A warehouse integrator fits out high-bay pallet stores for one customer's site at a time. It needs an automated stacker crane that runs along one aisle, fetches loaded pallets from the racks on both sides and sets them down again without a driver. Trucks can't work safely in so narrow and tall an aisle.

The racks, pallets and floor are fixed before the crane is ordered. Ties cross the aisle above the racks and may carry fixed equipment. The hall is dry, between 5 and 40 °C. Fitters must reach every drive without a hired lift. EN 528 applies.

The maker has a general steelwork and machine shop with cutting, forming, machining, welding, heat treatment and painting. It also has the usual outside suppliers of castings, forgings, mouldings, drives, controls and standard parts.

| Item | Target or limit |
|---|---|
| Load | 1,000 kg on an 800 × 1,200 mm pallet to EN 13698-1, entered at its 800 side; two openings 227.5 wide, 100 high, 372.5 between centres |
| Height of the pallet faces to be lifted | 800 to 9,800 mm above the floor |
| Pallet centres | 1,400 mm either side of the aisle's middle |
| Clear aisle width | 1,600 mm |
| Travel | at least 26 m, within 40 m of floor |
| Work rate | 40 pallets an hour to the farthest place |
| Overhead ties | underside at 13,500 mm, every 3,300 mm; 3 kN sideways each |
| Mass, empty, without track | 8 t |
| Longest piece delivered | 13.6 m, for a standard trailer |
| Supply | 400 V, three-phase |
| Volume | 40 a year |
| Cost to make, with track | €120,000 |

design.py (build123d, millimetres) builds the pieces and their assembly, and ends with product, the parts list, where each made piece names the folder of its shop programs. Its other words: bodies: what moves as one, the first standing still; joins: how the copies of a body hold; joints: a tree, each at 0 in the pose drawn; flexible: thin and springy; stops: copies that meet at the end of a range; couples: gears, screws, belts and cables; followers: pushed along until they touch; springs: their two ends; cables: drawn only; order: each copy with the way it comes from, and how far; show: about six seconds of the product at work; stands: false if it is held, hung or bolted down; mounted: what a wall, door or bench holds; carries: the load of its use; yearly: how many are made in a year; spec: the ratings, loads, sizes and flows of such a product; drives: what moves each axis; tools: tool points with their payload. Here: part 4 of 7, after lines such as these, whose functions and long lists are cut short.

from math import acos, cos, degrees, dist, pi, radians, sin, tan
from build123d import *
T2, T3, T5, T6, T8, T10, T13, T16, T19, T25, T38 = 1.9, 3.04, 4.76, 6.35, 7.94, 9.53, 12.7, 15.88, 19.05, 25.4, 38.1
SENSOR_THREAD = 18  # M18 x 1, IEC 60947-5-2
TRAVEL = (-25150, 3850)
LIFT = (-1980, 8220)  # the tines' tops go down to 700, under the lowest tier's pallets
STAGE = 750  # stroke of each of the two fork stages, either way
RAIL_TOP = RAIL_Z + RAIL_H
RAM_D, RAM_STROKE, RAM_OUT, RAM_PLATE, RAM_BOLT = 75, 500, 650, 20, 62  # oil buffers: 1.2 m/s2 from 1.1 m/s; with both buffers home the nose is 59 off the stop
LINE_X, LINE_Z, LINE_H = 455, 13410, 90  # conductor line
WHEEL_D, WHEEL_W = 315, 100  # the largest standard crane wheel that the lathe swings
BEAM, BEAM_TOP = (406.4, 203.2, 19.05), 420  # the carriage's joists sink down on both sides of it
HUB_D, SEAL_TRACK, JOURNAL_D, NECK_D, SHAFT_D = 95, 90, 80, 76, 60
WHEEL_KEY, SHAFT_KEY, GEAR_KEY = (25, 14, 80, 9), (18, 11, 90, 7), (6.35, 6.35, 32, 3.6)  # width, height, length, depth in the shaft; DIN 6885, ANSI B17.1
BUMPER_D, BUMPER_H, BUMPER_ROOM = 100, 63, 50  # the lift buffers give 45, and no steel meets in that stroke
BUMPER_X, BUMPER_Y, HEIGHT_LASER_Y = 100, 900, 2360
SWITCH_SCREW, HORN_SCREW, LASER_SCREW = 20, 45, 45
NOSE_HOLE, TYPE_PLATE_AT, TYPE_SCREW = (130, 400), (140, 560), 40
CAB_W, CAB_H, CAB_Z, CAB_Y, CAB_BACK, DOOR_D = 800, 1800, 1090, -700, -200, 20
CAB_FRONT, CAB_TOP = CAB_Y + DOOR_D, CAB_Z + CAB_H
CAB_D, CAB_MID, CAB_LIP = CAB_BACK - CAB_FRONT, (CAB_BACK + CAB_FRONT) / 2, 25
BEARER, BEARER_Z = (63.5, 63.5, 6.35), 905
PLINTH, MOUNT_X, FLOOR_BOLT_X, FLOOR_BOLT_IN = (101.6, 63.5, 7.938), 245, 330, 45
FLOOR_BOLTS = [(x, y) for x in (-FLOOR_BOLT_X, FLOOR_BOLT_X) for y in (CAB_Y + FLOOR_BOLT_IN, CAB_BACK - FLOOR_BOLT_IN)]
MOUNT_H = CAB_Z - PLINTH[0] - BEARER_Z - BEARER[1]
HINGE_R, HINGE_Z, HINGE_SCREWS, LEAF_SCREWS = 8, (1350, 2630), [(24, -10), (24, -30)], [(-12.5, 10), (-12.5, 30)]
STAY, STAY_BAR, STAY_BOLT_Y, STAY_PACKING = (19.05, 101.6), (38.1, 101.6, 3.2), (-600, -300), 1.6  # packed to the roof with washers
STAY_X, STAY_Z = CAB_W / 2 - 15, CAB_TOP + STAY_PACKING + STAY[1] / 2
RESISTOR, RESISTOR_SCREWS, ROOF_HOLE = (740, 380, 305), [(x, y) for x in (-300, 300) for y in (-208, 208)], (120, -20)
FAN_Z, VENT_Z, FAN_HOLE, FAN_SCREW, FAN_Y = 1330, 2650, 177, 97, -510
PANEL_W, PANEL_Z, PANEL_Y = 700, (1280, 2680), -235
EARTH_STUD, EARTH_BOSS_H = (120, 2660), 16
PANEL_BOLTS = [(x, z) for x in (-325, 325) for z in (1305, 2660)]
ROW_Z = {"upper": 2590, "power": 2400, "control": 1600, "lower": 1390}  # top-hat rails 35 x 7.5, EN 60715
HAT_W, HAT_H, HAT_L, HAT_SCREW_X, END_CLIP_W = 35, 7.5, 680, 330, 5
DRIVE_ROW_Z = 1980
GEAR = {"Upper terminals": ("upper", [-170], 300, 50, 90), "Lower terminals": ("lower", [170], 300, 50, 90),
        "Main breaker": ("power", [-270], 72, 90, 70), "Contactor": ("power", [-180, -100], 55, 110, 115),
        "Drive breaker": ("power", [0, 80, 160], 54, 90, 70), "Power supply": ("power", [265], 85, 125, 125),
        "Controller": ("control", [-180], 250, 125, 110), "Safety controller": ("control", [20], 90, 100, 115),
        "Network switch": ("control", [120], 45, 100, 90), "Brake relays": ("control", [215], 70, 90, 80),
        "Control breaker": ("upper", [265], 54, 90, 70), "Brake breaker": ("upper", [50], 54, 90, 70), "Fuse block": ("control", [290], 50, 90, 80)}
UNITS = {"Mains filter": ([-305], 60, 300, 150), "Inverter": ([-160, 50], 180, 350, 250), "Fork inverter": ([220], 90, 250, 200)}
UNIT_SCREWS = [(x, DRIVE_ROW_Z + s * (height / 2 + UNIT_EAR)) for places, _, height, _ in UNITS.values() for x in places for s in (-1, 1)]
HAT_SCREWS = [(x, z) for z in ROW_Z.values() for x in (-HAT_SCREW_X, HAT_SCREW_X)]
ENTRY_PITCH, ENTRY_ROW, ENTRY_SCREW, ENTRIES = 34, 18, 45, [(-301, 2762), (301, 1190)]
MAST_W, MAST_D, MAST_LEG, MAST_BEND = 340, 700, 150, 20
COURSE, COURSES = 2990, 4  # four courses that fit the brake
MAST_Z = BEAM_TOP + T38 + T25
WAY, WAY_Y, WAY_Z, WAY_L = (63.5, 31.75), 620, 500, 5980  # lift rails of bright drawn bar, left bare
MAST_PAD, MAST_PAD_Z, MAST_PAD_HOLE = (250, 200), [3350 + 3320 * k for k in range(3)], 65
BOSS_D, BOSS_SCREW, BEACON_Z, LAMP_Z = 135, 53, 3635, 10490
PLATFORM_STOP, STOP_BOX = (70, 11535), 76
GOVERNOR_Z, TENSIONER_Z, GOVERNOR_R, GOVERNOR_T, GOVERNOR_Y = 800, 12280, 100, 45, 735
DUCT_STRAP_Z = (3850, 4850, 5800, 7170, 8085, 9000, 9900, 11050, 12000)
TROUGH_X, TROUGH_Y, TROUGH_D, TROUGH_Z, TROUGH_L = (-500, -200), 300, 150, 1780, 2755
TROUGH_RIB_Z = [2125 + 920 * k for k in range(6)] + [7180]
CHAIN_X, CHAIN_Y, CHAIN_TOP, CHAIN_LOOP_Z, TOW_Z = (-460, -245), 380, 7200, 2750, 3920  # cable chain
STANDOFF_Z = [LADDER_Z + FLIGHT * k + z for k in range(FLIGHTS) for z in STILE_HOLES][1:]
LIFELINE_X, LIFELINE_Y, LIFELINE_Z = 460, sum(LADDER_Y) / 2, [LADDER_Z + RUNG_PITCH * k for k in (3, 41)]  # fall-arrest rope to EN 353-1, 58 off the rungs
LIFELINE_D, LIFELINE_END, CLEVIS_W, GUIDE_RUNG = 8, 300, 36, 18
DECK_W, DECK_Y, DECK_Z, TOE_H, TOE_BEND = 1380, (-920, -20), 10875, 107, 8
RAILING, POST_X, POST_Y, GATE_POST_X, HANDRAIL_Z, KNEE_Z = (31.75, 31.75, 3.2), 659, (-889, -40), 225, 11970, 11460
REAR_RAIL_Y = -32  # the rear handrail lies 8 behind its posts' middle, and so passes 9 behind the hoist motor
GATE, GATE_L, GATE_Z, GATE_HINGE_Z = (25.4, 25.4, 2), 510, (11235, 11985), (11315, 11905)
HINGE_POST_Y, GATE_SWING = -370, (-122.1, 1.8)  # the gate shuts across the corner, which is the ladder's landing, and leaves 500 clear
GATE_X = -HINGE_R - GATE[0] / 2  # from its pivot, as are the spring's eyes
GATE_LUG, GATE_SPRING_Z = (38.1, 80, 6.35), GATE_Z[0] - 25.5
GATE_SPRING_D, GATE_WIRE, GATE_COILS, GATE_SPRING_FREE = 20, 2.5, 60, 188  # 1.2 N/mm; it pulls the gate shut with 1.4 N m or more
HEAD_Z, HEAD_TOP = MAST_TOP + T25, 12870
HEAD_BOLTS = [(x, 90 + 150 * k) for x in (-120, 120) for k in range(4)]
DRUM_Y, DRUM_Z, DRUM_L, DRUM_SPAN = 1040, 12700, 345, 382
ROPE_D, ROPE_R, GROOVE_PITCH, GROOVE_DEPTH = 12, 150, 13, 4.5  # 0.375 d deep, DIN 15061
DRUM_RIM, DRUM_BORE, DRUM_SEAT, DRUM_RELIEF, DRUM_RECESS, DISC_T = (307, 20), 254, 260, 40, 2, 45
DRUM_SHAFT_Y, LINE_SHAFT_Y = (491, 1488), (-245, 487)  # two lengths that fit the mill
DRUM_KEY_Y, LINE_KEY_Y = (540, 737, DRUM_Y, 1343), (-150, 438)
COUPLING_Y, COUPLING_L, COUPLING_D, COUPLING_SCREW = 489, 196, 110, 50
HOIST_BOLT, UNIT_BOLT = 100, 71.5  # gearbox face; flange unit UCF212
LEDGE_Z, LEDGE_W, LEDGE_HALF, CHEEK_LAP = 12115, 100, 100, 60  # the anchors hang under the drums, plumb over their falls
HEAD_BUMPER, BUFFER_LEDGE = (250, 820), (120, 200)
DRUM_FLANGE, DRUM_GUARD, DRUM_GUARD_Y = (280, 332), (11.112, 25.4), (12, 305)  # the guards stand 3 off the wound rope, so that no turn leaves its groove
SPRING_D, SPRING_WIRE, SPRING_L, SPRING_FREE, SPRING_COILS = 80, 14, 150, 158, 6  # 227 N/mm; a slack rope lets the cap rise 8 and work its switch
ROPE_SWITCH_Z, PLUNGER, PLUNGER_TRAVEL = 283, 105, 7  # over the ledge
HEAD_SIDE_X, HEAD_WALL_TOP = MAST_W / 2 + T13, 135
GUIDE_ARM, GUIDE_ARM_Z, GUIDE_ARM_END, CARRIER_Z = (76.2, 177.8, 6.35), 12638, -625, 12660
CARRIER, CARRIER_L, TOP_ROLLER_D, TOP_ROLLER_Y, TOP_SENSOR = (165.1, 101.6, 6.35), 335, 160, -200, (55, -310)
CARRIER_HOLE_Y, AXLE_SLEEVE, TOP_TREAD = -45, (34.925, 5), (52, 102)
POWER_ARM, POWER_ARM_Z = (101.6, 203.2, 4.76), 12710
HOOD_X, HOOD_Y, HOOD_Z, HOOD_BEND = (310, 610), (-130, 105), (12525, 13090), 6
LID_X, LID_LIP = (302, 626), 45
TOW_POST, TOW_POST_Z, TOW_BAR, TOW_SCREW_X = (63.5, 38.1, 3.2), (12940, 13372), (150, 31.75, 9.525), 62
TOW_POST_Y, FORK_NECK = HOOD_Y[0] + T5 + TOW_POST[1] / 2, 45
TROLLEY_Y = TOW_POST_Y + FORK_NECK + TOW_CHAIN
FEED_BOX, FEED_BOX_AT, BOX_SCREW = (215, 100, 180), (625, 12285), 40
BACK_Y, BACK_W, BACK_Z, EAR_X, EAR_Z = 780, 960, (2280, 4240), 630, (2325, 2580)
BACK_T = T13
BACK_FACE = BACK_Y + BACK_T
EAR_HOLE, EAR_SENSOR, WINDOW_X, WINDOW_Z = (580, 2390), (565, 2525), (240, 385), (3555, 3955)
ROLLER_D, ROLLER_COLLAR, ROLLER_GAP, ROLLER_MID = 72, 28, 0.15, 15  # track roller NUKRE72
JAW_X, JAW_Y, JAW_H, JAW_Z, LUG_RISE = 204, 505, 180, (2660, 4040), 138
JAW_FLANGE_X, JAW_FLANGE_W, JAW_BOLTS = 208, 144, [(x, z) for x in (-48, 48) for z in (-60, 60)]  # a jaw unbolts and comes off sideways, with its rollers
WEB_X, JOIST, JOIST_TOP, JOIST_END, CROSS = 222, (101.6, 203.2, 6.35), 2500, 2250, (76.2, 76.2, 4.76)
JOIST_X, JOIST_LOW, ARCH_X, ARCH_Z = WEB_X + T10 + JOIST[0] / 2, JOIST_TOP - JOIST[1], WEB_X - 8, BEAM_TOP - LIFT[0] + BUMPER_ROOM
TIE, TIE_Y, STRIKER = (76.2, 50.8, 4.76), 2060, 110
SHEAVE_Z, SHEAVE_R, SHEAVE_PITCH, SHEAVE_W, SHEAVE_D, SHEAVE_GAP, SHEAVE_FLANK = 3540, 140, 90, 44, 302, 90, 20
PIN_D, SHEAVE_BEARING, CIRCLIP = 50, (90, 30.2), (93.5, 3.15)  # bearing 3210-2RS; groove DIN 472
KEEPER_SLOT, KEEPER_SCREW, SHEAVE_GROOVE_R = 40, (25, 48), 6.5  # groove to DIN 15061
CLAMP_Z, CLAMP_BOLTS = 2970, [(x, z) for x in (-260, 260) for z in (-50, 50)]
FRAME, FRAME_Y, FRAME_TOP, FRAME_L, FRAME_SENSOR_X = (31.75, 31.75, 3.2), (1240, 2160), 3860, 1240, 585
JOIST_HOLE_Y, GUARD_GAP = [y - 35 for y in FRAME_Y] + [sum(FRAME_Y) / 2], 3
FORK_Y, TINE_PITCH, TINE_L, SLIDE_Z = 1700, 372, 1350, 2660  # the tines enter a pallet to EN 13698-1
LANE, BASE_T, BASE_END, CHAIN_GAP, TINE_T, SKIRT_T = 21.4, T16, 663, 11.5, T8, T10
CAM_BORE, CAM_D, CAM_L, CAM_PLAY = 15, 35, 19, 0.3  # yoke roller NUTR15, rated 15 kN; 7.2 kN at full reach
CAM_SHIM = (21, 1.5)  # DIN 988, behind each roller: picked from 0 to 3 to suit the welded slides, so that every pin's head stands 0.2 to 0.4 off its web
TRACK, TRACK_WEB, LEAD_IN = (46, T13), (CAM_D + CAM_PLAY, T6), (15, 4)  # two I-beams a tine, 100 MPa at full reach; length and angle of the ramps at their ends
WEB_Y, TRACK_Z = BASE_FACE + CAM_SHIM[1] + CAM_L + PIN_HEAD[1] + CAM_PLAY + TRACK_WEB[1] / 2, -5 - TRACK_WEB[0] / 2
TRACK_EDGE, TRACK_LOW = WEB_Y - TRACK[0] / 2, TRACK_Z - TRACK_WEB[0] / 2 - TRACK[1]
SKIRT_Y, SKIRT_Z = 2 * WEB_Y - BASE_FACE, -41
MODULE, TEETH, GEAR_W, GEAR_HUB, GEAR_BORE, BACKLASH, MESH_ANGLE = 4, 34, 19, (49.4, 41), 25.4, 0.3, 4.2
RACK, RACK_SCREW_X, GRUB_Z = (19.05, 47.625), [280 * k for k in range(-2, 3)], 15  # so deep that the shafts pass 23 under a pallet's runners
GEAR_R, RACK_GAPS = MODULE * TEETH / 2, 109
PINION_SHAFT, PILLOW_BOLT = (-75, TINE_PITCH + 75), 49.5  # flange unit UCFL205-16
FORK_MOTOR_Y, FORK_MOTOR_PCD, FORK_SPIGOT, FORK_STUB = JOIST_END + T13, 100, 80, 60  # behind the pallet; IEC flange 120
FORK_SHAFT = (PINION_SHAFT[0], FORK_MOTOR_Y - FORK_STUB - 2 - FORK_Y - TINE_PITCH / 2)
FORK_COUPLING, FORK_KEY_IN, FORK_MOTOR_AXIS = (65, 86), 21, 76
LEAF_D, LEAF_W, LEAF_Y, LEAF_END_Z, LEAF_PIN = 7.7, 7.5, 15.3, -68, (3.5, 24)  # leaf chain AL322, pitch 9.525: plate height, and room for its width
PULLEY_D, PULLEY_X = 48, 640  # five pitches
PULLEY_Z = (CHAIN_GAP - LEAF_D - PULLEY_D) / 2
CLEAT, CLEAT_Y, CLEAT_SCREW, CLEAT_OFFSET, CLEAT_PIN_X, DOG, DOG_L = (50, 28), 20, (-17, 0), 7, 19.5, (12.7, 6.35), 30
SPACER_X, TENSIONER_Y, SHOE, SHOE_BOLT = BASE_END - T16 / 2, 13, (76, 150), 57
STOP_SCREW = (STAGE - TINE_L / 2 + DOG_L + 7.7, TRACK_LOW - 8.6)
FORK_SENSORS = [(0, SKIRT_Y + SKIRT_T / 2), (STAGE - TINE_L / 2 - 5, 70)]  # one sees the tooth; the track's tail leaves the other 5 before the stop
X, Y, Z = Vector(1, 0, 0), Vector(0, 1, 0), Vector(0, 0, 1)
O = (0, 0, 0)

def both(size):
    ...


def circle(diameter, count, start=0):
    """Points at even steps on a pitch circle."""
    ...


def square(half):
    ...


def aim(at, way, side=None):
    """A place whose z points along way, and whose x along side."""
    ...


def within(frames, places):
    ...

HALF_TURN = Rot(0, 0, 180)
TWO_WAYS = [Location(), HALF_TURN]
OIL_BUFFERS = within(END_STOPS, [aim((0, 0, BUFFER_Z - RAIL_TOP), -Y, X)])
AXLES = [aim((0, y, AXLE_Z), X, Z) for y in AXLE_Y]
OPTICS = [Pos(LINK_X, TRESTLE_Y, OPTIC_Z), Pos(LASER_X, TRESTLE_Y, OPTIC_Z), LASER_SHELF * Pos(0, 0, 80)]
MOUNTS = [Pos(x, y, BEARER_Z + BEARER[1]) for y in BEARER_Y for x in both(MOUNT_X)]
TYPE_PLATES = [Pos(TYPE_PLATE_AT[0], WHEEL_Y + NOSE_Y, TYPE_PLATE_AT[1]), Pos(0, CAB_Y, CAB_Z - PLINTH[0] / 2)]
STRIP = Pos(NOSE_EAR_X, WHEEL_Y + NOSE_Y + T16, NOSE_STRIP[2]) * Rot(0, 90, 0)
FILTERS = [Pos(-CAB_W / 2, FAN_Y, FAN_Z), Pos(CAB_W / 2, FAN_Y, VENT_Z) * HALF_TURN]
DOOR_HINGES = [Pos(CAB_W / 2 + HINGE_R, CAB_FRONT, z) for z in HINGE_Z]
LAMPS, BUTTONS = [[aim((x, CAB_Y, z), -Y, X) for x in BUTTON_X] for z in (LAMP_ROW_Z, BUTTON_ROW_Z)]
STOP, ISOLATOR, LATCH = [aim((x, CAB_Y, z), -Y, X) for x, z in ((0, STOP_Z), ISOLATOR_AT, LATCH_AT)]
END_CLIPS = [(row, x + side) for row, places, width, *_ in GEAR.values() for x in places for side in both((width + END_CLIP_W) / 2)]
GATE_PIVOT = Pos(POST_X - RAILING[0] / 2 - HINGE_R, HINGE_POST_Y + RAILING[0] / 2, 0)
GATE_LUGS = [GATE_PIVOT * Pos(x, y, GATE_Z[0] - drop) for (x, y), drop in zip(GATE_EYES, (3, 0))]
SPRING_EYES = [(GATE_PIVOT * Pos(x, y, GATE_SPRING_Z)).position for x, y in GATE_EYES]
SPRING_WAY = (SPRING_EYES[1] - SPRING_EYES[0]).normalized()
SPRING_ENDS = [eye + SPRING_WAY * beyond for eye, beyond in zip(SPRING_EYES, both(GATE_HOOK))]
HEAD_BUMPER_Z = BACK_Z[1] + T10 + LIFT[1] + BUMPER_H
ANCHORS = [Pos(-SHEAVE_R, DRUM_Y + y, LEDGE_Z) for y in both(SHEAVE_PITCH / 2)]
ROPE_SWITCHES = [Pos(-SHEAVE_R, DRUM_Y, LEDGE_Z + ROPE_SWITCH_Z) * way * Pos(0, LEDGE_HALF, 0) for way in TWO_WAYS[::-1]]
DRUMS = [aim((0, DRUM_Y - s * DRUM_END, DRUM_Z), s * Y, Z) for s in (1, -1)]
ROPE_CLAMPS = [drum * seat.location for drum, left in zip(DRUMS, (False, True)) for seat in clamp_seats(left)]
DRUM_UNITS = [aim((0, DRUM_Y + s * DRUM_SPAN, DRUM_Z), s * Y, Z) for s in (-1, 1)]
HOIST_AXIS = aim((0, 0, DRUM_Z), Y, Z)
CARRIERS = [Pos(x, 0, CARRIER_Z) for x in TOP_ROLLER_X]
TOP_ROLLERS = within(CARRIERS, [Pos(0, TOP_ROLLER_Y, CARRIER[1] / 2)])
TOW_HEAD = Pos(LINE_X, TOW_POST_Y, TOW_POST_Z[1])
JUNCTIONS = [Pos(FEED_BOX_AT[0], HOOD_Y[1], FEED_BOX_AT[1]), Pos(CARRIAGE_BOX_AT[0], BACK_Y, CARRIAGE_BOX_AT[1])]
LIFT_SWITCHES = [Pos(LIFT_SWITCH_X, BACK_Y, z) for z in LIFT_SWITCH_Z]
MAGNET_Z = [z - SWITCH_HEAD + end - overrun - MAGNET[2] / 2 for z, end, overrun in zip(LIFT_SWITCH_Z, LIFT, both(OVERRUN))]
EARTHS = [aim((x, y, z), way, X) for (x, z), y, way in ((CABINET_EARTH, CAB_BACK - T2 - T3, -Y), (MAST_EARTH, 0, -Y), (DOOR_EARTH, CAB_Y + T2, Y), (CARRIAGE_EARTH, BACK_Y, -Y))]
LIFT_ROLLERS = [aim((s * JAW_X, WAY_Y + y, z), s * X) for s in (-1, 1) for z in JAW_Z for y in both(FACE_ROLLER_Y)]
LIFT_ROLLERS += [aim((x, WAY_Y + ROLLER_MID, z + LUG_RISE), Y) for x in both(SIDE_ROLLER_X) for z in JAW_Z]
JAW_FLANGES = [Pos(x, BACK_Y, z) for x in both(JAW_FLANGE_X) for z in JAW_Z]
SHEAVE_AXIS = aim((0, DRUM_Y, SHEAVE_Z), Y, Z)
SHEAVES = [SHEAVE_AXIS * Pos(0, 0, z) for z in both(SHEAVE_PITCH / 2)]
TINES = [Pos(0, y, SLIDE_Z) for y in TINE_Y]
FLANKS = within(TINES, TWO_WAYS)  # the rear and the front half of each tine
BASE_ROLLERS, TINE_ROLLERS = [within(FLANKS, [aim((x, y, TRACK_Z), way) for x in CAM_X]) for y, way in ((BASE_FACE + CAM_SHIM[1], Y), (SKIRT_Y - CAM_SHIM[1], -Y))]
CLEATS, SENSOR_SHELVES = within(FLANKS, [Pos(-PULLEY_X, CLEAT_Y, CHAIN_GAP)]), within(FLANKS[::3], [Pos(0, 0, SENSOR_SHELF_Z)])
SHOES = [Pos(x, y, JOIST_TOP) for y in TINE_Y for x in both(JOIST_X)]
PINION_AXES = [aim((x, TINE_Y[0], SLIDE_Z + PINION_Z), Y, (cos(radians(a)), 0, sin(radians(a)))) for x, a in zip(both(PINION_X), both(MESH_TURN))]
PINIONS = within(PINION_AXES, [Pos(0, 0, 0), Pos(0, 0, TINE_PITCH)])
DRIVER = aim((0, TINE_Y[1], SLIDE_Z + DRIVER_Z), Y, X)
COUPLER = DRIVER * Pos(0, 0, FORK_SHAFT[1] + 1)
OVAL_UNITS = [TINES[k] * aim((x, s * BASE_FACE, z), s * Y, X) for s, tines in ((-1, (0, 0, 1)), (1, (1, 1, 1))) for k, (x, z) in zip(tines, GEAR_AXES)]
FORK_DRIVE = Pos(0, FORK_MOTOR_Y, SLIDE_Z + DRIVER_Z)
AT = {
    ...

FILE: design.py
    "Railing post": [Pos(x, y, DECK_Z + T6) for x, y in [(x, POST_Y[0]) for x in (-POST_X, 0, POST_X)] + [(-POST_X, POST_Y[1]), (GATE_POST_X, POST_Y[1]), (POST_X, HINGE_POST_Y)]],
    "Front handrail": [Pos(-POST_X - RAILING[0] / 2, POST_Y[0], HANDRAIL_Z)],
    "Rear handrail": [Pos(RAILING[0] / 2 - POST_X, REAR_RAIL_Y, HANDRAIL_Z)],
    "Side handrail": [Pos(-POST_X, POST_Y[0] + RAILING[0] / 2, HANDRAIL_Z)],
    "Front knee rail": [Pos(x + RAILING[0] / 2, POST_Y[0], KNEE_Z) for x in (-POST_X, 0)],
    "Rear knee rail": [Pos(RAILING[0] / 2 - POST_X, POST_Y[1], KNEE_Z)],
    "Side knee rail": [Pos(-POST_X, POST_Y[0] + RAILING[0] / 2, KNEE_Z)],
    "Short handrail": [Pos(POST_X, POST_Y[0] + RAILING[0] / 2, HANDRAIL_Z)],
    "Short knee rail": [Pos(POST_X, POST_Y[0] + RAILING[0] / 2, KNEE_Z)],
    "Gate stile": [GATE_PIVOT * Pos(GATE_X, -y, GATE_Z[0]) for y in (GATE[0] / 2, GATE_L - GATE[0] / 2)],
    "Gate rail": [GATE_PIVOT * Pos(GATE_X, GATE[0] - GATE_L, z) for z in (GATE_Z[0] + GATE[0] / 2, sum(GATE_Z) / 2, GATE_Z[1] - GATE[0] / 2)],
    "Gate hinge": [GATE_PIVOT * Pos(0, 0, z) * HALF_TURN for z in GATE_HINGE_Z],
    "Gate hinge leaf": [GATE_PIVOT * Pos(0, 0, z) for z in GATE_HINGE_Z],
    "Spring lug": GATE_LUGS,
    "Spring screw": [aim(eye - Z * (GATE_WIRE / 2 + 0.05), -Z) for eye in SPRING_EYES],
    "Spring nut": within(GATE_LUGS, [aim((0, 0, -GATE_LUG[2]), -Z)]),
    "Gate spring": [aim(SPRING_ENDS[0], SPRING_WAY, SPRING_WAY.cross(Z))],
    "Head base": [Pos(0, 0, HEAD_Z)],
    "Head bolt": [Pos(x, y, HEAD_Z + T25) for x, y in HEAD_BOLTS],
    "Gearbox wall": [Pos(0, 0, DRUM_Z)],
    "Bearing wall": [Pos(0, DRUM_Y + y, DRUM_Z) for y in (-DRUM_SPAN, DRUM_SPAN - T19)],
    "Head side": [Pos(x, 0, HEAD_Z) for x in both(HEAD_SIDE_X - T13 / 2)],
    "Anchor cheek": [Pos(-SHEAVE_R, DRUM_Y + y, LEDGE_Z) for y in both(LEDGE_HALF + T13 / 2)],
    "Anchor ledge": [Pos(-SHEAVE_R, DRUM_Y, LEDGE_Z)],
    "Buffer ledge": [Pos(0, HEAD_BUMPER[1], HEAD_BUMPER_Z) * way * Pos(HEAD_SIDE_X, 0, 0) for way in TWO_WAYS[::-1]],
    "Drum guard": [Pos(x, DRUM_Y, DRUM_Z) * way for x in both((MAST_W - DRUM_GUARD[0]) / 2) for way in TWO_WAYS],
    "Lift buffer": [Pos(x, BUMPER_Y, BEAM_TOP) for x in both(BUMPER_X)] + [aim((x, HEAD_BUMPER[1], HEAD_BUMPER_Z), -Z) for x in both(HEAD_BUMPER[0])],
    "Wedge socket": ANCHORS,
    "Anchor spring": within(ANCHORS, [Pos(0, 0, T16)]),
    "Spring cap": within(ANCHORS, [Pos(0, 0, T16 + SPRING_L)]),
    "Anchor nut": within(ANCHORS, [Pos(0, 0, T16 + SPRING_L + T10)]),
    "Anchor lock nut": within(ANCHORS, [Pos(0, 0, T16 + SPRING_L + T10 + 14.8)]),
    "Rope switch": ROPE_SWITCHES,
    "Switch plunger": ROPE_SWITCHES,
    "Rope switch screw": within(ROPE_SWITCHES, [aim((x, -45, 0), -Y) for x in both(SWITCH_SCREW)]),
    "Right drum": DRUMS[:1],
    "Left drum": DRUMS[1:],
    "Drum disc": within(DRUMS, [Pos(0, 0, DRUM_RECESS), Pos(0, 0, DRUM_L - DISC_T)]),
    "Drum flange": within(DRUMS, [Pos(0, 0, -T6), Pos(0, 0, DRUM_L)]),
    "Rope clamp": ROPE_CLAMPS,
    "Rope clamp bolt": within(ROPE_CLAMPS, [Pos(0, 0, T13)]),
    "Drum sleeve": within(DRUMS, [aim((0, 0, DRUM_RECESS), -Z)]),
    "Drum shaft": [HOIST_AXIS * Pos(0, 0, DRUM_SHAFT_Y[0])],
    "Line shaft": [HOIST_AXIS * Pos(0, 0, LINE_SHAFT_Y[0])],
    "Hoist key": [HOIST_AXIS * Pos(SHAFT_D / 2 - SHAFT_KEY[3], 0, y) for y in LINE_KEY_Y + DRUM_KEY_Y],
    "Coupling": [HOIST_AXIS * Pos(0, 0, COUPLING_Y)],
    "Coupling screw": [HOIST_AXIS * aim((0, -SHAFT_D / 2 - 20, COUPLING_Y + z), -Y) for z in both(COUPLING_SCREW)],
    "Flange unit": DRUM_UNITS,
    "Flange unit inner": within(DRUM_UNITS, [Pos(0, 0, 4)]),
    "Flange unit bolt": within(DRUM_UNITS, [Pos(x, y, 18) for x, y in square(UNIT_BOLT)]),
    "Hoist motor": [Pos(0, 0, DRUM_Z)],
    "Hoist motor output": [aim((0, 0, DRUM_Z), -Y, Z)],
    "Hoist bolt": [aim((x, T25, DRUM_Z + z), Y) for x, z in square(HOIST_BOLT)],
    "Guide arm": [Pos(GUIDE_ARM_END, GUIDE_ARM[0] / 2, GUIDE_ARM_Z)],
    "Roller carrier": CARRIERS,
    "Carrier cap": within(CARRIERS, [Pos(0, -CARRIER_L, 0)]),
    "Axle sleeve": within(TOP_ROLLERS, [Pos(0, 0, -CARRIER[1])]),
    "Tube grommet": within(CARRIERS, [aim((0, CARRIER_HOLE_Y, -CARRIER[1] / 2), -Z)]) + [Pos(JOIST_X, y, JOIST_TOP) for y in JOIST_HOLE_Y],
    "Top roller axle": TOP_ROLLERS,
    "Top roller": TOP_ROLLERS,
    "Top roller nut": within(TOP_ROLLERS, [aim((0, 0, -CARRIER[1]), -Z)]),
    "Top sensor": [at * Pos(-x, TOP_SENSOR[1], CARRIER[1] / 2) for at, x in zip(CARRIERS, both(TOP_SENSOR[0]))],

    "Top photocell": [CARRIERS[0] * aim((-CARRIER[0] / 2, TOP_SENSOR[1], -10), -X, Z)],
    "Collector arm": [Pos(HEAD_SIDE_X, POWER_ARM[0] / 2, POWER_ARM_Z)],
    "Collector bracket": [Pos(sum(HOOD_X) / 2, HOOD_Y[0], HOOD_Z[0])],
    "Bracket lid": [Pos(LID_X[0], HOOD_Y[0], HOOD_Z[1])],
    "Tow post": [Pos(LINE_X, TOW_POST_Y, TOW_POST_Z[0])],
    "Tow bar": [TOW_HEAD],
    "Tow fork": [TOW_HEAD],
    "Collector": [Pos(LINE_X, TROLLEY_Y, LINE_Z)],
    "Collector screw": [TOW_HEAD * aim((x, 0, -T8), -Z) for x in both(TOW_SCREW_X)],
    "Box plate": JUNCTIONS[:1],
    "Feed box": JUNCTIONS[:1],
    "Feed box screw": [JUNCTIONS[0] * aim((x, T5, 0), Y) for x in both(BOX_SCREW)],
    "Rubber mount": MOUNTS,
    "Mount nut": within(MOUNTS, [aim((0, 0, -BEARER[2]), -Z)]),
    "Plinth rail": [Pos(0, y, CAB_Z - PLINTH[0] / 2) * way for y, way in zip((CAB_Y, CAB_BACK), TWO_WAYS)],
    "Plinth side": [Pos(x, (CAB_Y + CAB_BACK) / 2, CAB_Z - PLINTH[0] / 2) * way for x, way in zip(both(CAB_W / 2), TWO_WAYS)],
    "Type plate": TYPE_PLATES,
    "Nose strip": [STRIP],
    "Type plate screw": within(TYPE_PLATES + [STRIP], [aim((x, -T2, 0), -Y) for x in both(TYPE_SCREW)]),
    "Mount bolt": within(MOUNTS, [Pos(0, 0, MOUNT_H + PLINTH[2])]),
    "Cabinet floor": [Pos(0, CAB_MID, CAB_Z)],
    "Floor bolt": [Pos(x, y, CAB_Z + T3) for x, y in FLOOR_BOLTS],
    "Cabinet side": [Pos(-CAB_W / 2, CAB_MID, CAB_Z)],
    "Hinge side": [Pos(CAB_W / 2, CAB_MID, CAB_Z)],
    "Cabinet back": [Pos(0, CAB_BACK - T2, CAB_Z)],
    "Cabinet roof": [Pos(0, CAB_MID, CAB_TOP - T3)],
    "Door sill": [Pos(0, CAB_FRONT, z) for z in (CAB_Z + T3, CAB_TOP - CAB_LIP)],
    "Door gasket": [Pos(0, CAB_FRONT, CAB_Z + CAB_H / 2)],
    "Roof grommet": [Pos(ROOF_HOLE[0], CAB_MID + ROOF_HOLE[1], CAB_TOP)],
    "Stay washer": [Pos(x, y, CAB_TOP) for x in both(STAY_X) for y in STAY_BOLT_Y],
    "Stay screw": [aim((x, y, CAB_TOP - T3), -Z) for x in both(STAY_X) for y in STAY_BOLT_Y],
    "Braking resistor": [Pos(0, CAB_MID, CAB_TOP)],
    "Resistor screw": [Pos(x, CAB_MID + y, CAB_TOP + 4) for x, y in RESISTOR_SCREWS],
    "Resistor nut": [aim((x, CAB_MID + y, CAB_TOP - T3), -Z) for x, y in RESISTOR_SCREWS],
    "Filter fan": FILTERS[:1],
    "Outlet filter": FILTERS[1:],
    "Filter screw": within(FILTERS, [aim((-6, y, 0), -X) for y in both(FAN_SCREW)]),
    "Cable entry": [Pos(x, CAB_BACK - T2, z) for x, z in ENTRIES],
    "Entry screw": [aim((x, CAB_BACK - T2 + 10, z + s), Y) for x, z in ENTRIES for s in both(ENTRY_SCREW)],
    "Entry nut": [aim((x, CAB_BACK - T2 - T3, z + s), -Y) for x, z in ENTRIES for s in both(ENTRY_SCREW)],
    "Panel boss": [aim((x, PANEL_Y + T6, z), Y) for x, z in PANEL_BOLTS],
    "Mounting panel": [Pos(0, PANEL_Y, PANEL_Z[0])],
    "Panel bolt": [aim((x, PANEL_Y, z), -Y) for x, z in PANEL_BOLTS],
    "Earth screw": [aim((EARTH_STUD[0], PANEL_Y, EARTH_STUD[1]), -Y)],
    "Earth nut": [aim((EARTH_STUD[0], PANEL_Y + T6, EARTH_STUD[1]), Y)],
    "Earth boss": EARTHS,
    "Earth bolt": within(EARTHS, [Pos(0, 0, EARTH_BOSS_H)]),
    "Hat rail": [Pos(0, PANEL_Y, z) for z in ROW_Z.values()],
    "Hat rail screw": [aim((x, PANEL_Y - 1, z), -Y) for x, z in HAT_SCREWS],
    "End clip": [Pos(x, PANEL_Y - HAT_H, ROW_Z[row]) for row, x in END_CLIPS],
    "Unit screw": [aim((x, PANEL_Y - 4, z), -Y) for x, z in UNIT_SCREWS],
    "Door": [Pos(0, CAB_Y, CAB_Z)],
    "Door hinge": DOOR_HINGES,
    "Door hinge leaf": DOOR_HINGES,
    "Hinge screw": within(DOOR_HINGES, [aim((-4, y, z), X) for y, z in HINGE_SCREWS]),
    "Leaf screw": within(DOOR_HINGES, [aim((-4, y, z), X) for y, z in LEAF_SCREWS]),
    "White lamp": LAMPS[:2] + LAMPS[4:],
    "Red lamp": LAMPS[2:4],
    "Push button": BUTTONS[:3] + BUTTONS[4:],
    "Reset button": BUTTONS[3:4],
    "Stop disc": [STOP],
    "Stop button": [STOP * Pos(0, 0, 1)],
    "Isolator": [ISOLATOR],
    "Latch body": [LATCH],
    "Ring nut": within(LAMPS + BUTTONS + [STOP, ISOLATOR, LATCH], [aim((0, 0, -T2), -Z)]),
    "Latch handle": [LATCH],
    "Latch cam": [LATCH * Pos(0, 0, -DOOR_D - T2)],
    "Cam washer": [LATCH * aim((0, 0, -DOOR_D - T2 - T3), -Z)],
    "Cam screw": [LATCH * aim((0, 0, -DOOR_D - T2 - T3 - 1), -Z)],
    "Carriage back": [Pos(0, BACK_Y, BACK_Z[0])],
    "Carriage web": [Pos(x, BACK_FACE, BACK_Z[0]) for x in both(WEB_X + T10 / 2)],
    "Joist": [Pos(x, BACK_FACE, JOIST_TOP - JOIST[1] / 2) for x in both(JOIST_X)],
    "Cross tube": [Pos(-WEB_X, BUMPER_Y, BEAM_TOP + BUMPER_H - LIFT[0] + CROSS[1] / 2)] + [Pos(-WEB_X, BACK_FACE + CROSS[0] / 2, z) for z in JAW_Z],
    "Joist tie": [Pos(-WEB_X - T10, TIE_Y, JOIST_TOP - TIE[1] / 2)],
    "Striker pad": [Pos(x, HEAD_BUMPER[1], BACK_Z[1]) for x in both(HEAD_BUMPER[0])],
    "Motor plate": [Pos(0, JOIST_END, JOIST_TOP)],
    "Laser target": [Pos(OPTICS[2].position.X - 12, FORK_MOTOR_Y, JOIST_TOP)],
    "Roller jaw": [Pos(x, WAY_Y, z) for x in both(JAW_X + T25 / 2) for z in JAW_Z],
    "Roller lug": [Pos(0, WAY_Y + ROLLER_MID + T25 / 2, z) * way * Pos(JAW_X, 0, 0) for way in TWO_WAYS[::-1] for z in JAW_Z],
    "Jaw flange": JAW_FLANGES,
    "Jaw bolt": within(JAW_FLANGES, [aim((x, BACK_T, z), Y) for x, z in JAW_BOLTS]),
    "Lift roller stud": LIFT_ROLLERS,
    "Lift roller": LIFT_ROLLERS,
    "Lift roller nut": within(LIFT_ROLLERS, [Pos(0, 0, T25)]),
    "Sheave plate": [Pos(0, DRUM_Y + y, SHEAVE_Z) for y in both(SHEAVE_GAP + T16 / 2)],
    "Rope guard": [Pos(0, DRUM_Y, SHEAVE_Z - SHEAVE_D / 2 - GUARD_GAP)],
    "Sheave": SHEAVES,
    "Sheave bearing outer": within(SHEAVES, [Pos(0, 0, -SHEAVE_BEARING[1] / 2)]),
    "Sheave bearing inner": within(SHEAVES, [Pos(0, 0, -SHEAVE_BEARING[1] / 2)]),
    "Circlip": within(SHEAVES, [Pos(0, 0, SHEAVE_BEARING[1] / 2)]),
    "Sheave spacer": within(SHEAVES, [Pos(0, 0, z) for z in (-SHEAVE_PITCH / 2, SHEAVE_BEARING[1] / 2)]),
    "Sheave pin": [SHEAVE_AXIS * Rot(180, 0, 0)],
    "Keeper": [Pos(0, DRUM_Y - SHEAVE_GAP - T16 - T8, SHEAVE_Z)],
    "Keeper bolt": [aim((x, DRUM_Y - SHEAVE_GAP - T16 - T8, SHEAVE_Z + KEEPER_SCREW[1]), -Y) for x in both(KEEPER_SCREW[0])],
    "Safety gear": [Pos(0, BACK_Y, CLAMP_Z)],
    "Safety gear bolt": [aim((x, BACK_FACE, CLAMP_Z + z), Y) for x, z in CLAMP_BOLTS],
    "Frame post": [Pos(x, y, JOIST_TOP) for x in both(JOIST_X) for y in FRAME_Y],
    "Frame bar": [Pos(0, y, FRAME_TOP + FRAME[1] / 2) for y in FRAME_Y],
    "Load photocell": [aim((x, y, FRAME_TOP), -Z, X) for y in FRAME_Y for x in both(FRAME_SENSOR_X)],
    "Rack photocell": [aim((-EAR_SENSOR[0], BACK_Y, EAR_SENSOR[1]), -Y, X), aim((EAR_SENSOR[0], BACK_FACE, EAR_SENSOR[1]), Y, X)],
    "Chain arm": [Pos(CHAIN_X[0], CHAIN_Y - 25, TOW_Z)],
    "Carriage box": JUNCTIONS[1:],
    "Carriage box screw": [JUNCTIONS[1] * aim((x, BACK_T, 0), Y) for x in both(BOX_SCREW)],
    "Lift switch": LIFT_SWITCHES,
    "Lift switch screw": within(LIFT_SWITCHES, [aim((x, -45, 0), -Y) for x in both(SWITCH_SCREW)]),
    "Tine pad": SHOES,
    "Fork shoe": within(SHOES, [Pos(0, 0, T16)]),
    "Shoe bolt": within(SHOES, [Pos(0, y, T16 + T13) for y in both(SHOE_BOLT)]),
    "Fork base": within(FLANKS, [Pos(0, LANE, 0)]),
    "Base spacer": within(FLANKS, [Pos(-SPACER_X, 0, LEAF_END_Z)]),
    "Chain tensioner": within(FLANKS, [Pos(-SPACER_X, TENSIONER_Y, LEAF_END_Z)]),
    "Tensioner nut": within(FLANKS, [aim((-SPACER_X - T16 / 2, TENSIONER_Y, LEAF_END_Z), -X, Z)]),
    "Tensioner lock nut": within(FLANKS, [aim((T16 / 2 - SPACER_X, TENSIONER_Y, LEAF_END_Z), X, Z)]),
    "Base pin": within(BASE_ROLLERS, [Pos(0, 0, CAM_L)]),
    "Base roller": BASE_ROLLERS,
    "Base shim": within(BASE_ROLLERS, [Pos(0, 0, -CAM_SHIM[1])]),
    "Stop screw": within(FLANKS, [aim((STOP_SCREW[0], LANE + BASE_T, STOP_SCREW[1]), Y)]),
    "Sensor shelf": SENSOR_SHELVES,
    "Fork sensor": within(SENSOR_SHELVES, [Pos(*at) for at in FORK_SENSORS]),
    "Fork gear": PINIONS + [DRIVER],
    "Gear key": within(PINIONS + [DRIVER] + [COUPLER * Pos(0, 0, z) for z in both(FORK_KEY_IN + 1)], [Pos(GEAR_BORE / 2 - GEAR_KEY[3], 0, 0)]),
    "Gear screw": [hub * aim((0, GEAR_BORE / 2 + 10, z), Y) for hub, z in [(gear, GRUB_Z) for gear in PINIONS + [DRIVER]] + [(COUPLER, z) for z in both(2 * GRUB_Z)]],
    "Pinion shaft": within(PINION_AXES, [Pos(0, 0, PINION_SHAFT[0])]),
    "Fork shaft": [DRIVER * Pos(0, 0, FORK_SHAFT[0])],
    "Fork coupling": [COUPLER],
    "Oval unit": OVAL_UNITS,
    "Oval unit inner": within(OVAL_UNITS, [Pos(0, 0, 2)]),
    "Oval unit bolt": within(OVAL_UNITS, [Pos(x, 0, 13) for x in both(PILLOW_BOLT)]),
    "Fork motor": [FORK_DRIVE],
    "Fork motor shaft": [FORK_DRIVE * aim(O, Y, X)],
    "Fork motor bolt": [FORK_DRIVE * aim((x, -T13, z), -Y) for x, z in circle(FORK_MOTOR_PCD, 4, 45)],
    "Slide track": within(FLANKS, [Pos(0, WEB_Y, TRACK_Z) * Rot(a, 0, 0) * Pos(0, 0, -TRACK_WEB[0] / 2) for a in (180, 0)]),
    "Track web": within(FLANKS, [Pos(0, WEB_Y, TRACK_Z)]),
    "Slide web": TINES,
    "Rack": within(TINES, [Pos(0, 0, -T5)]),
    "Rack screw": within(TINES, [Pos(x, 0, 0) for x in RACK_SCREW_X]),
    "Chain pulley": within(FLANKS, [aim((PULLEY_X, RACK[0] / 2, PULLEY_Z), Y)]),
    "Stop dog": within(FLANKS, [Pos(-TINE_L / 2, TRACK_EDGE + DOG[0] / 2, TRACK_LOW - DOG[1]), Pos(STAGE - PULLEY_X + CLEAT[0] / 2, CLEAT_Y + CLEAT_OFFSET, 0)]),
    "Tine plate": within(TINES, [Pos(0, 0, CHAIN_GAP)]),
    "Tine skirt": within(FLANKS, [Pos(0, SKIRT_Y, 0)]),
    "Tine pin": within(TINE_ROLLERS, [Pos(0, 0, CAM_L)]),
    "Tine roller": TINE_ROLLERS,
    "Tine shim": within(TINE_ROLLERS, [Pos(0, 0, -CAM_SHIM[1])]),
    "Chain cleat": CLEATS,
    "Cleat pin": within(CLEATS, [aim((CLEAT_PIN_X, -CLEAT[1] / 2, -CHAIN_GAP / 2), Y)]),
    "Cleat screw": within(CLEATS, [Pos(x, CLEAT_OFFSET, TINE_T) for x in CLEAT_SCREW]),
    **{name: [Pos(x, PANEL_Y - HAT_H, ROW_Z[row]) for x in places] for name, (row, places, *_) in GEAR.items()},
    **{name: [Pos(x, PANEL_Y, DRIVE_ROW_Z) for x in places] for name, (places, *_) in UNITS.items()},
}


def copies(piece, places):
    return [place * piece for place in places]


def every(*pieces):
    """The names of all copies of these pieces."""
    return [f"{piece}-{k + 1}" for piece in pieces for k in range(len(AT[piece]))]


def share(k, parts, *pieces):
    """The k-th of so many equal shares of each piece's copies."""
    return [name for piece in pieces for name in every(piece)[k * len(AT[piece]) // parts:(k + 1) * len(AT[piece]) // parts]]


def listed(names):
    return names if isinstance(names, list) else every(names) if names in AT else [names]


# ======== Materials, finishes and bought parts
# Screws without a lock nut are set with medium-strength threadlocker
S235, S355, DC01, C45, CRMO, STAINLESS = "mild steel S235", "structural steel S355", "steel DC01", "steel C45", "alloy steel 42CrMo4", "stainless steel 304"
WEAR = "wear steel 450 HB"
RED, ORANGE_RED, ORANGE, WHITE = "#a8321f paint", "#c2421a paint", "#d9661f paint", "#e8e8e6 paint"
GREY, DARK_GREY, RUST, ZINC = "#8f8c80 paint", "#4c4b48 paint", "#8a6f55 paint", "zinc steel"
LIGHT_GREY, DARK_PLASTIC = "#c5c5c0 plastic", "#3c4043 plastic"
PITCH = {5: 0.8, 6: 1, 8: 1.25, 10: 1.5, 12: 1.75, 14: 2, 16: 2, 20: 2.5, 24: 3}


def made(folder, material, finish, threads=()):
    return {"folder": folder, "material": material, "finish": finish, **({"threads": threads} if threads else {})}


def bought(name, finish, grams, material="steel", threads=()):
    return {"bought": name, "finish": finish, "material": material, "grams": grams, **({"threads": threads} if threads else {})}


def male(d, length, start=O, way=-Z, pitch=None):
    return {"male": True, "d": d, "pitch": pitch or PITCH[d], "from": list(start), "to": list(Vector(start) + way * length)}


def female(d, length, starts, way, pitch=None):
    return [{**male(d, length, start, way, pitch), "male": False} for start in starts]


def control(name, finish):
    return bought(f"22 mm {name}", finish, 60, "PC V0", [male(22, 20, pitch=1.5)])


def grommet(hole, wall):
    return bought(f"rubber grommet for a {hole} hole in a {wall} wall", "black rubber", round(hole * (wall + 6) / 130), "rubber EPDM")


TRAVEL_MOTOR = "bevel gear motor 400 V 15 kW, ratio 8, with 47 N m spring brake, hand release, encoder and thermal protector"
HOIST_MOTOR = "bevel gear motor 400 V 15 kW, ratio 17.2, with 240 N m spring brake, encoder and thermal protector"
FORK_MOTOR = "bevel gear motor 400 V 1.1 kW, ratio 32, with slip clutch, brake, encoder and thermal protector"
OIL_BUFFER = "hydraulic buffer cylinder with gas return, stroke 500, 18 kJ at 2.1 m/s"
TRACK_ROLLER, GUIDE_ROLLER = "track roller bearing NUKRE72 with eccentric stud", "polyurethane guide roller 160 x 50 with ball bearing and eccentric axle"
DOOR_HINGE, GATE_HINGE = "cranked steel friction hinge 80 mm", "weld-on steel hinge 80 mm with brass washer"
SHAFT_KEY_PART = bought("parallel key DIN 6885 A 18x11x90", "steel", 135)
FORK_ROLLER = bought("yoke track roller bearing NUTR15", "steel", 100)
ROLLER_SHIM = bought("shim ring DIN 988 15x21x1.5, thickness picked at assembly", "steel", 2)
PHOTOCELL = bought("photoelectric sensor 24 V 1 W, M18 nose", "white plastic", 70, "PBT", [male(SENSOR_THREAD, 12, pitch=1)])
PROXIMITY_SWITCH = bought("magnetic proximity sensor 24 V 0.5 W, M18, range 120", "stainless steel", 150, threads=[male(SENSOR_THREAD, 20, pitch=1)])
LIMIT_SWITCH = "limit switch 24 V with sprung plunger, two channels"
MAGNETIC_SWITCH = bought("magnetic limit switch 24 V, two channels, range 60", "#c5c5c0 paint", 700, "aluminium")
OPTIC_THREADS, BOX_THREADS = [female(6, 16, [(x, 0, 0) for x in both(half)], -Y) for half in (LASER_SCREW, BOX_SCREW)]

# ======== Bodies and joints
ROLLERS = [(name.lower(), name, on, at) for piece, on in (("Rail roller", "crane"), ("Top roller", "crane"), ("Lift roller", "carriage")) for name, at in zip(every(piece), AT[piece])]
WHEEL_SET, SHEAVE_SET = ("Wheel", "Wheel key", "Wheel bearing inner"), ("Sheave", "Sheave bearing outer", "Circlip")
ANCHOR_SET, EARTH_SET = ("Wedge socket", "Spring cap", "Anchor nut", "Anchor lock nut"), ("Earth boss", "Earth bolt")
PLUNGERS, RAMS, SPRING_POST = ("near plunger", "far plunger"), ("near ram", "far ram"), ("Spring lug", "Spring screw", "Spring nut")
MIDDLE_SLIDE = ("Slide track", "Track web", "Slide web", "Rack", "Rack screw", "Chain pulley", "Stop dog")
TOP_SLIDE = ("Tine plate", "Tine skirt", "Tine pin", "Tine roller", "Tine shim", "Chain cleat", "Cleat pin", "Cleat screw")


def geared(*numbers):
    return [f"{piece}-{k}" for piece in ("Fork gear", "Gear key", "Gear screw") for k in numbers]


BODIES = {
    "track": every("Floor rail", "Grout bed", "Rail plate", "Rail clip", "Clip stud", "End stop", "Switch magnet", "Rail magnet", "Top rail", "Hanger foot", "Rail hanger",
        "Conductor line", "Oil buffer", "Buffer bolt"),
    "crane": every(
        "Bottom beam", "Bulkhead", "Wheel cheek", "End plate", "Wheel lid", "Torque lug", "Mast seat", "Beam conduit", "Switch vane", "Switch plate", "Laser plate",
        "Front trestle", "Rear trestle", "Bearer", "Bearer tie", "Nose plate", "Roller shelf", "Nose bolt", "Rail hook", "Hook bolt", "Sweeper", "Sweeper screw",
        "Rail roller stud", "Rail roller nut", "Rail sensor", "Travel buffer", "Bar arm", "Crossbar", "Bar plug", "Bar photocell", "Travel switch", "Horn",
        "Switch screw", "Data link", "Ranging laser", "Optic screw", "Bearing housing", "Hub seal", "Wheel bearing outer", "Cover shim", "Bearing cover",
        "Seal cover", "Cover seal", "Cover bolt", "Grease nipple", "Travel motor", "Drive bolt", "Mast foot", "Foot bolt", "Dowel", "Foot gusset", "Mast shell",
        "Mast web", "Diaphragm", "Mast cap", "Lift rail", "Mast pad", "Lifting bracket", "Bracket bolt", "Mast boss", "Beacon", "Work lamp", "Lamp screw",
        "Governor", "Governor tensioner", "Governor screw", "Stay bar", "Cabinet stay", "Duct strap", "Lower duct", "Upper duct", "Duct reducer", "Duct screw",
        "Small grommet", "Large grommet", "Trough rib", "Chain trough", "Chain bracket", "Magnet arm", "Lift magnet", "Magnet screw", "Ladder standoff",
        "Ladder stile", "Ladder rung", "Ladder bolt", "Platform arm", "Platform floor", "Platform bolt", "Railing post", "Front handrail", "Rear handrail",
        "Side handrail", "Front knee rail", "Rear knee rail", "Side knee rail", "Gate hinge", "Head base", "Head bolt", "Gearbox wall", "Bearing wall", "Head side",
        "Anchor ledge", "Lift buffer", "Anchor spring", "Rope switch", "Rope switch screw", "Flange unit", "Flange unit bolt", "Hoist motor", "Hoist bolt",
        "Guide arm", "Roller carrier", "Carrier cap", "Axle sleeve", "Top roller axle", "Top roller nut", "Top sensor", "Top photocell", "Collector arm",
        "Collector bracket", "Tow post", "Tow bar", "Collector screw", "Box plate", "Feed box", "Feed box screw", "Rubber mount", "Mount nut", "Plinth rail",
        "Plinth side", "Type plate", "Type plate screw", "Mount bolt", "Cabinet floor", "Floor bolt", "Cabinet side", "Hinge side", "Cabinet back", "Cabinet roof",
        "Door sill", "Door gasket", "Roof grommet", "Stay washer", "Stay screw", "Braking resistor", "Resistor screw", "Resistor nut", "Filter fan", "Outlet filter",
        "Filter screw", "Cable entry", "Entry screw", "Entry nut", "Panel boss", "Mounting panel", "Panel bolt", "Earth screw", "Earth nut", "Hat rail",
        "Hat rail screw", "Upper terminals", "Lower terminals", "Main breaker", "Contactor", "Drive breaker", "Power supply", "Controller", "Safety controller",
        "Network switch", "Brake relays", "Control breaker", "Fuse block", "End clip", "Mains filter", "Inverter", "Fork inverter", "Unit screw", "Door hinge",
        "Hinge screw", "Brake breaker", "Torque arm", "Torque bush", "Torque bolt", "Lifeline bracket", "Lifeline tensioner", "Lifeline absorber", "Lifeline bolt",
        "Lifeline nut", "Lifeline guide", "Platform stop", "Step nosing", "Rear toe board", "Short handrail", "Short knee rail", "Gate spring", "Anchor cheek", "Buffer ledge", "Drum guard",
        "Bracket lid", "Tow fork", "Nose strip", "End plate screw", "Trestle cover", "Trestle bolt", "Duct fishplate", "Fishplate screw")
    + share(0, 2, *EARTH_SET, *SPRING_POST, "Tube grommet"),
    "carriage": every(
        "Carriage back", "Carriage web", "Joist", "Cross tube", "Joist tie", "Roller jaw", "Roller lug", "Lift roller stud", "Lift roller nut", "Sheave plate", "Rope guard",
        "Sheave bearing inner", "Sheave spacer", "Sheave pin", "Keeper", "Keeper bolt", "Safety gear", "Safety gear bolt", "Frame post", "Frame bar",
        "Load photocell", "Rack photocell", "Chain arm", "Carriage box", "Carriage box screw", "Lift switch", "Lift switch screw", "Tine pad", "Fork shoe",
        "Shoe bolt", "Fork base", "Base spacer", "Chain tensioner", "Tensioner nut", "Base pin", "Base roller", "Base shim", "Stop screw", "Oval unit", "Oval unit bolt",
        "Fork motor", "Fork motor bolt", "Striker pad", "Motor plate", "Laser target", "Jaw flange", "Jaw bolt", "Tensioner lock nut", "Sensor shelf",
        "Fork sensor") + share(3, 4, *EARTH_SET) + share(1, 2, "Tube grommet"),
    "idler wheel": every("Idler axle") + share(0, 2, *WHEEL_SET),
    "drive wheel": every("Drive axle", "Drive key", "Travel motor output", "Axle bolt") + share(1, 2, *WHEEL_SET),
    "drum": every(
        "Right drum", "Left drum", "Drum disc", "Rope clamp", "Rope clamp bolt", "Drum sleeve", "Drum shaft", "Line shaft", "Hoist key", "Coupling", "Coupling screw",
        "Drum flange", "Flange unit inner", "Hoist motor output"),
    "collector": every("Collector"),
    "near ram": ["Buffer ram-1"],
    "far ram": ["Buffer ram-2"],
    "near anchor": share(0, 2, *ANCHOR_SET),
    "far anchor": share(1, 2, *ANCHOR_SET),
    "near plunger": ["Switch plunger-1"],
    "far plunger": ["Switch plunger-2"],
    "near sheave": share(0, 2, *SHEAVE_SET),
    "far sheave": share(1, 2, *SHEAVE_SET),
    "near middle slide": share(0, 2, *MIDDLE_SLIDE),
    "far middle slide": share(1, 2, *MIDDLE_SLIDE),
    "near top slide": share(0, 2, *TOP_SLIDE),
    "far top slide": share(1, 2, *TOP_SLIDE),
    "left pinions": ["Pinion shaft-1", "Oval unit inner-1", "Oval unit inner-4"] + geared(1, 2),
    "right pinions": ["Pinion shaft-2", "Oval unit inner-2", "Oval unit inner-5"] + geared(3, 4),
    "fork drive": every("Fork motor shaft", "Fork coupling", "Fork shaft") + every("Oval unit inner")[2::3] + ["Fork gear-5"] + every("Gear key")[4:] + every("Gear screw")[4:],
    "door": every(
        "Door", "Door hinge leaf", "Leaf screw", "White lamp", "Red lamp", "Push button", "Reset button", "Stop disc", "Stop button", "Isolator", "Latch body", "Ring nut") + share(2, 4, *EARTH_SET),
    "latch": every("Latch handle", "Latch cam", "Cam washer", "Cam screw"),
    "gate": every("Gate stile", "Gate rail", "Gate hinge leaf") + share(1, 2, *SPRING_POST),
    **{body: [name] for body, name, _, _ in ROLLERS},
}


def joint(name, kind, on, moves, at, axis, **more):
    return {"name": name, "type": kind, "on": on, "moves": moves, "at": list(at), "axis": list(axis), **more}


def spindle(body, on, place, **more):
    """A hinge about the z axis of a place."""
    return joint(body, "hinge", on, body, place.position, place.z_axis.direction, **more)


JOINTS = [
    joint("travel", "slide", "track", "crane", (0, 0, RAIL_TOP), Y, range=TRAVEL, lifts_off=True),  # its weight keeps it on the rail, and the hooks catch it after 4
    joint("lift", "slide", "crane", "carriage", (0, WAY_Y, sum(JAW_Z) / 2), Z, range=LIFT),
    joint("fork", "slide", "carriage", "far middle slide", TINES[1].position, X, range=both(STAGE)),
    joint("fork top", "slide", "far middle slide", "far top slide", TINES[1].position, X, range=both(STAGE)),
    joint("near fork", "slide", "carriage", "near middle slide", TINES[0].position, X, range=both(STAGE)),
    joint("near fork top", "slide", "near middle slide", "near top slide", TINES[0].position, X, range=both(STAGE)),
    joint("collector", "slide", "track", "collector", AT["Collector"][0].position, Y, range=TRAVEL),
    *[joint(body, "slide", "track", body, at.position, at.z_axis.direction, range=[-RAM_STROKE, 0], holds_by="load") for body, at in zip(RAMS, OIL_BUFFERS)],
    # The payload draws an anchor down by 11; a slack rope lets it rise until its spring is free
    *[joint(body, "slide", "crane", body, at.position, Z, range=[-15, SPRING_FREE - SPRING_L], holds_by="load") for body, at in zip(("near anchor", "far anchor"), ANCHORS)],
    *[joint(body, "slide", "crane", body, (at * Pos(0, -25, -PLUNGER)).position, Z, range=[0, PLUNGER_TRAVEL]) for body, at in zip(PLUNGERS, ROPE_SWITCHES)],
    spindle("idler wheel", "crane", AXLES[0]),
    spindle("drive wheel", "crane", AXLES[1]),
    spindle("drum", "crane", DRUMS[0]),
    spindle("near sheave", "carriage", SHEAVES[0]),
    spindle("far sheave", "carriage", SHEAVES[1]),
    spindle("left pinions", "carriage", PINION_AXES[0]),
    spindle("right pinions", "carriage", PINION_AXES[1]),
    spindle("fork drive", "carriage", DRIVER),
    spindle("door", "crane", DOOR_HINGES[0], range=[0, 215], after={"latch": 90}, holds_by=["Door hinge-1", "Door hinge leaf-1"]),
    spindle("latch", "door", LATCH, range=[0, 90], holds_by=["Latch body-1", "Latch handle-1"]),
    spindle("gate", "crane", AT["Gate hinge"][0], range=GATE_SWING, holds_by="hand", posed=True),
    *[spindle(body, on, at) for body, _, on, at in ROLLERS],
]

COUPLES = [
    {"follows": "drive wheel", "drive": "travel", "ratio": -degrees(2 / WHEEL_D), "between": ["Wheel-2", "Floor rail-1"], "friction": True},
    {"follows": "drum", "drive": "lift", "ratio": -degrees(2 / ROPE_R), "cable": True},  # two falls a rope
    {"follows": "right pinions", "drive": "fork", "ratio": degrees(1 / GEAR_R), "between": ["Fork gear-4", "Rack-2"]},  # near one end each rack runs on in the left pinion alone
    {"follows": "fork drive", "drive": "right pinions", "ratio": -1, "between": ["Fork gear-5", "Fork gear-4"]},
    {"follows": "left pinions", "drive": "fork drive", "ratio": -1, "between": ["Fork gear-2", "Fork gear-5"]},
    {"follows": "near fork", "drive": "right pinions", "ratio": radians(GEAR_R), "between": ["Rack-1", "Fork gear-3"]},
    {"follows": "fork top", "drive": "fork", "ratio": 1, "cable": True},  # the leaf chains
    {"follows": "near fork top", "drive": "near fork", "ratio": 1, "cable": True},
    {"follows": "collector", "drive": "travel", "ratio": 1, "cable": True},  # the tow chains
]

STOPS = [
    {"joint": "travel", "at": TRAVEL[0], "between": ["Travel buffer-1", "Buffer ram-1"]},
    {"joint": "travel", "at": TRAVEL[1], "between": ["Travel buffer-2", "Buffer ram-2"]},
    {"joint": "lift", "at": LIFT[0], "between": ["Cross tube-1", "Lift buffer-1"]},
    {"joint": "lift", "at": LIFT[1], "between": ["Striker pad-1", "Lift buffer-3"]},
    {"joint": "gate", "at": GATE_SWING[0], "between": ["Gate stile-2", "Railing post-5"]},
    {"joint": "fork", "at": STAGE, "between": ["Stop dog-5", "Stop screw-3"]},
    {"joint": "fork", "at": -STAGE, "between": ["Stop dog-7", "Stop screw-4"]},
]


# ======== Joins; all welds are MAG, those to stainless steel with 309L wire
def join(how, many, few):
    """Joins each of the first copies to its share of the second."""
    many, few = listed(many), listed(few)
    return [[name, few[k * len(few) // len(many)], how] for k, name in enumerate(many)]


def weld(many, *others):
    return [pair for few in others for pair in join("weld", many, few)]


FRONT, REAR = share(0, 2, "Mast shell"), share(1, 2, "Mast shell")
LEFT, RIGHT = share(0, 2, "Mast web"), share(1, 2, "Mast web")
POSTS = every("Railing post")


def at_heights(wall, heights):
    """The courses of a mast wall that lie at these heights."""
    return [wall[int((z - MAST_Z) // COURSE)] for z in heights]


JOINS = [
    *weld("Hanger foot", "Top rail", "Rail hanger"), *join("clamp", "Rail clip", "Floor rail"), *join("magnet", "Rail magnet", "Floor rail"),
    *join("clamp", "End stop", "Floor rail"),  # its two cheeks and the wedges that lock them on to the rail head are drawn as one
    # bottom carriage
    *weld(every("Bulkhead", "Mast seat", "Beam conduit", "Laser plate", "Rear trestle"), "Bottom beam"), *weld("Wheel cheek", "Bulkhead", "End plate", "Wheel lid"),
    *weld("Torque lug", "End plate-2"), *weld(every("Switch vane", "Switch plate"), "End plate-1"), *weld("Front trestle", "Wheel lid-1", "Bearer-1"),
    *weld("Rear trestle", "Bearer-2"), *weld("Bearer tie", "Bearer-1", "Bearer-2"), *weld("Roller shelf", "Nose plate"), *weld("Bar arm", "Nose plate-1", "Crossbar"),
    *join("press", "Wheel", every("Idler axle", "Drive axle")), *join("press", "Wheel bearing inner", every("Idler axle", "Drive axle")), *join("press", "Torque bush", "Torque arm"),
    *join("press", "Hub seal", "Bearing housing"), *join("press", "Cover seal", "Seal cover"), *join("press", "Dowel", "Mast seat"), *join("press", "Bar plug", "Crossbar"),
    # mast
    *weld("Diaphragm", FRONT, REAR), *weld(LEFT, FRONT, REAR), *weld(RIGHT, FRONT, REAR),
    *[pair for wall in (FRONT, REAR, LEFT, RIGHT) for pair in weld(["Mast foot-1"] + wall, wall + ["Mast cap-1"])],
    *weld("Foot gusset", "Mast foot", [FRONT[0], LEFT[0], LEFT[0], FRONT[0], RIGHT[0], RIGHT[0]]),

    *weld(REAR, share(0, 2, "Lift rail"), share(1, 2, "Lift rail")), *weld("Mast pad", at_heights(FRONT, MAST_PAD_Z)),
    *weld("Mast boss", at_heights(FRONT, (BEACON_Z, LAMP_Z, PLATFORM_STOP[1])) + at_heights(REAR, (GOVERNOR_Z, TENSIONER_Z))),
    *weld(every("Lift rail")[::2], every("Lift rail")[1::2]), *weld("Lifeline bracket", at_heights(RIGHT, LIFELINE_Z)), *join("clamp", "Lifeline guide", f"Ladder rung-{GUIDE_RUNG + 1}"),
    *weld("Stay bar", FRONT[0]), *weld("Cabinet stay", "Stay bar"), *weld("Platform arm", FRONT[-1]), *weld("Duct strap", at_heights(FRONT, DUCT_STRAP_Z)),
    *weld("Trough rib", at_heights(LEFT, TROUGH_RIB_Z), [f"Chain trough-{1 + (z - TROUGH_Z) // TROUGH_L}" for z in TROUGH_RIB_Z]), *weld("Chain bracket", "Chain trough-2"),
    *weld("Ladder standoff", at_heights(FRONT, STANDOFF_Z) + at_heights(RIGHT, STANDOFF_Z)), *weld("Magnet arm", at_heights(LEFT, MAGNET_Z)),
    *weld("Ladder rung", share(0, 2, "Ladder stile"), share(1, 2, "Ladder stile")), *weld(every("Upper duct", "Duct reducer"), "Lower duct"),
    *join("snap", every("Small grommet")[:2] + every("Large grommet")[:1], "Lower duct"), *join("snap", every("Small grommet")[2:] + every("Large grommet")[1:], "Upper duct"),
    # platform
    *weld(POSTS, "Platform floor"), *weld(POSTS[:3], "Front handrail"), *weld(every("Side handrail", "Short handrail"), "Front handrail", POSTS[3::2]), *weld("Rear handrail", "Side handrail-1", POSTS[4]),
    *weld("Front knee rail", POSTS[:2], POSTS[1:3]), *weld("Rear knee rail", POSTS[3], POSTS[4]), *weld(every("Side knee rail", "Short knee rail"), POSTS[:3:2], POSTS[3::2]),
    *weld("Gate rail", "Gate stile-1", "Gate stile-2"), *weld("Gate hinge", POSTS[5]), *weld("Gate hinge leaf", "Gate stile-1"),
    *weld("Spring lug", [POSTS[5], "Gate rail-1"]), *weld("Step nosing", "Platform floor"), *weld("Rear toe board", "Platform floor", POSTS[3], POSTS[4]),
    # head
    *weld(["Gearbox wall-1", "Bearing wall-1"], "Head base"), *weld("Head side", "Head base", "Gearbox wall", "Bearing wall-1", "Bearing wall-2", "Buffer ledge", every("Guide arm", "Collector arm")),
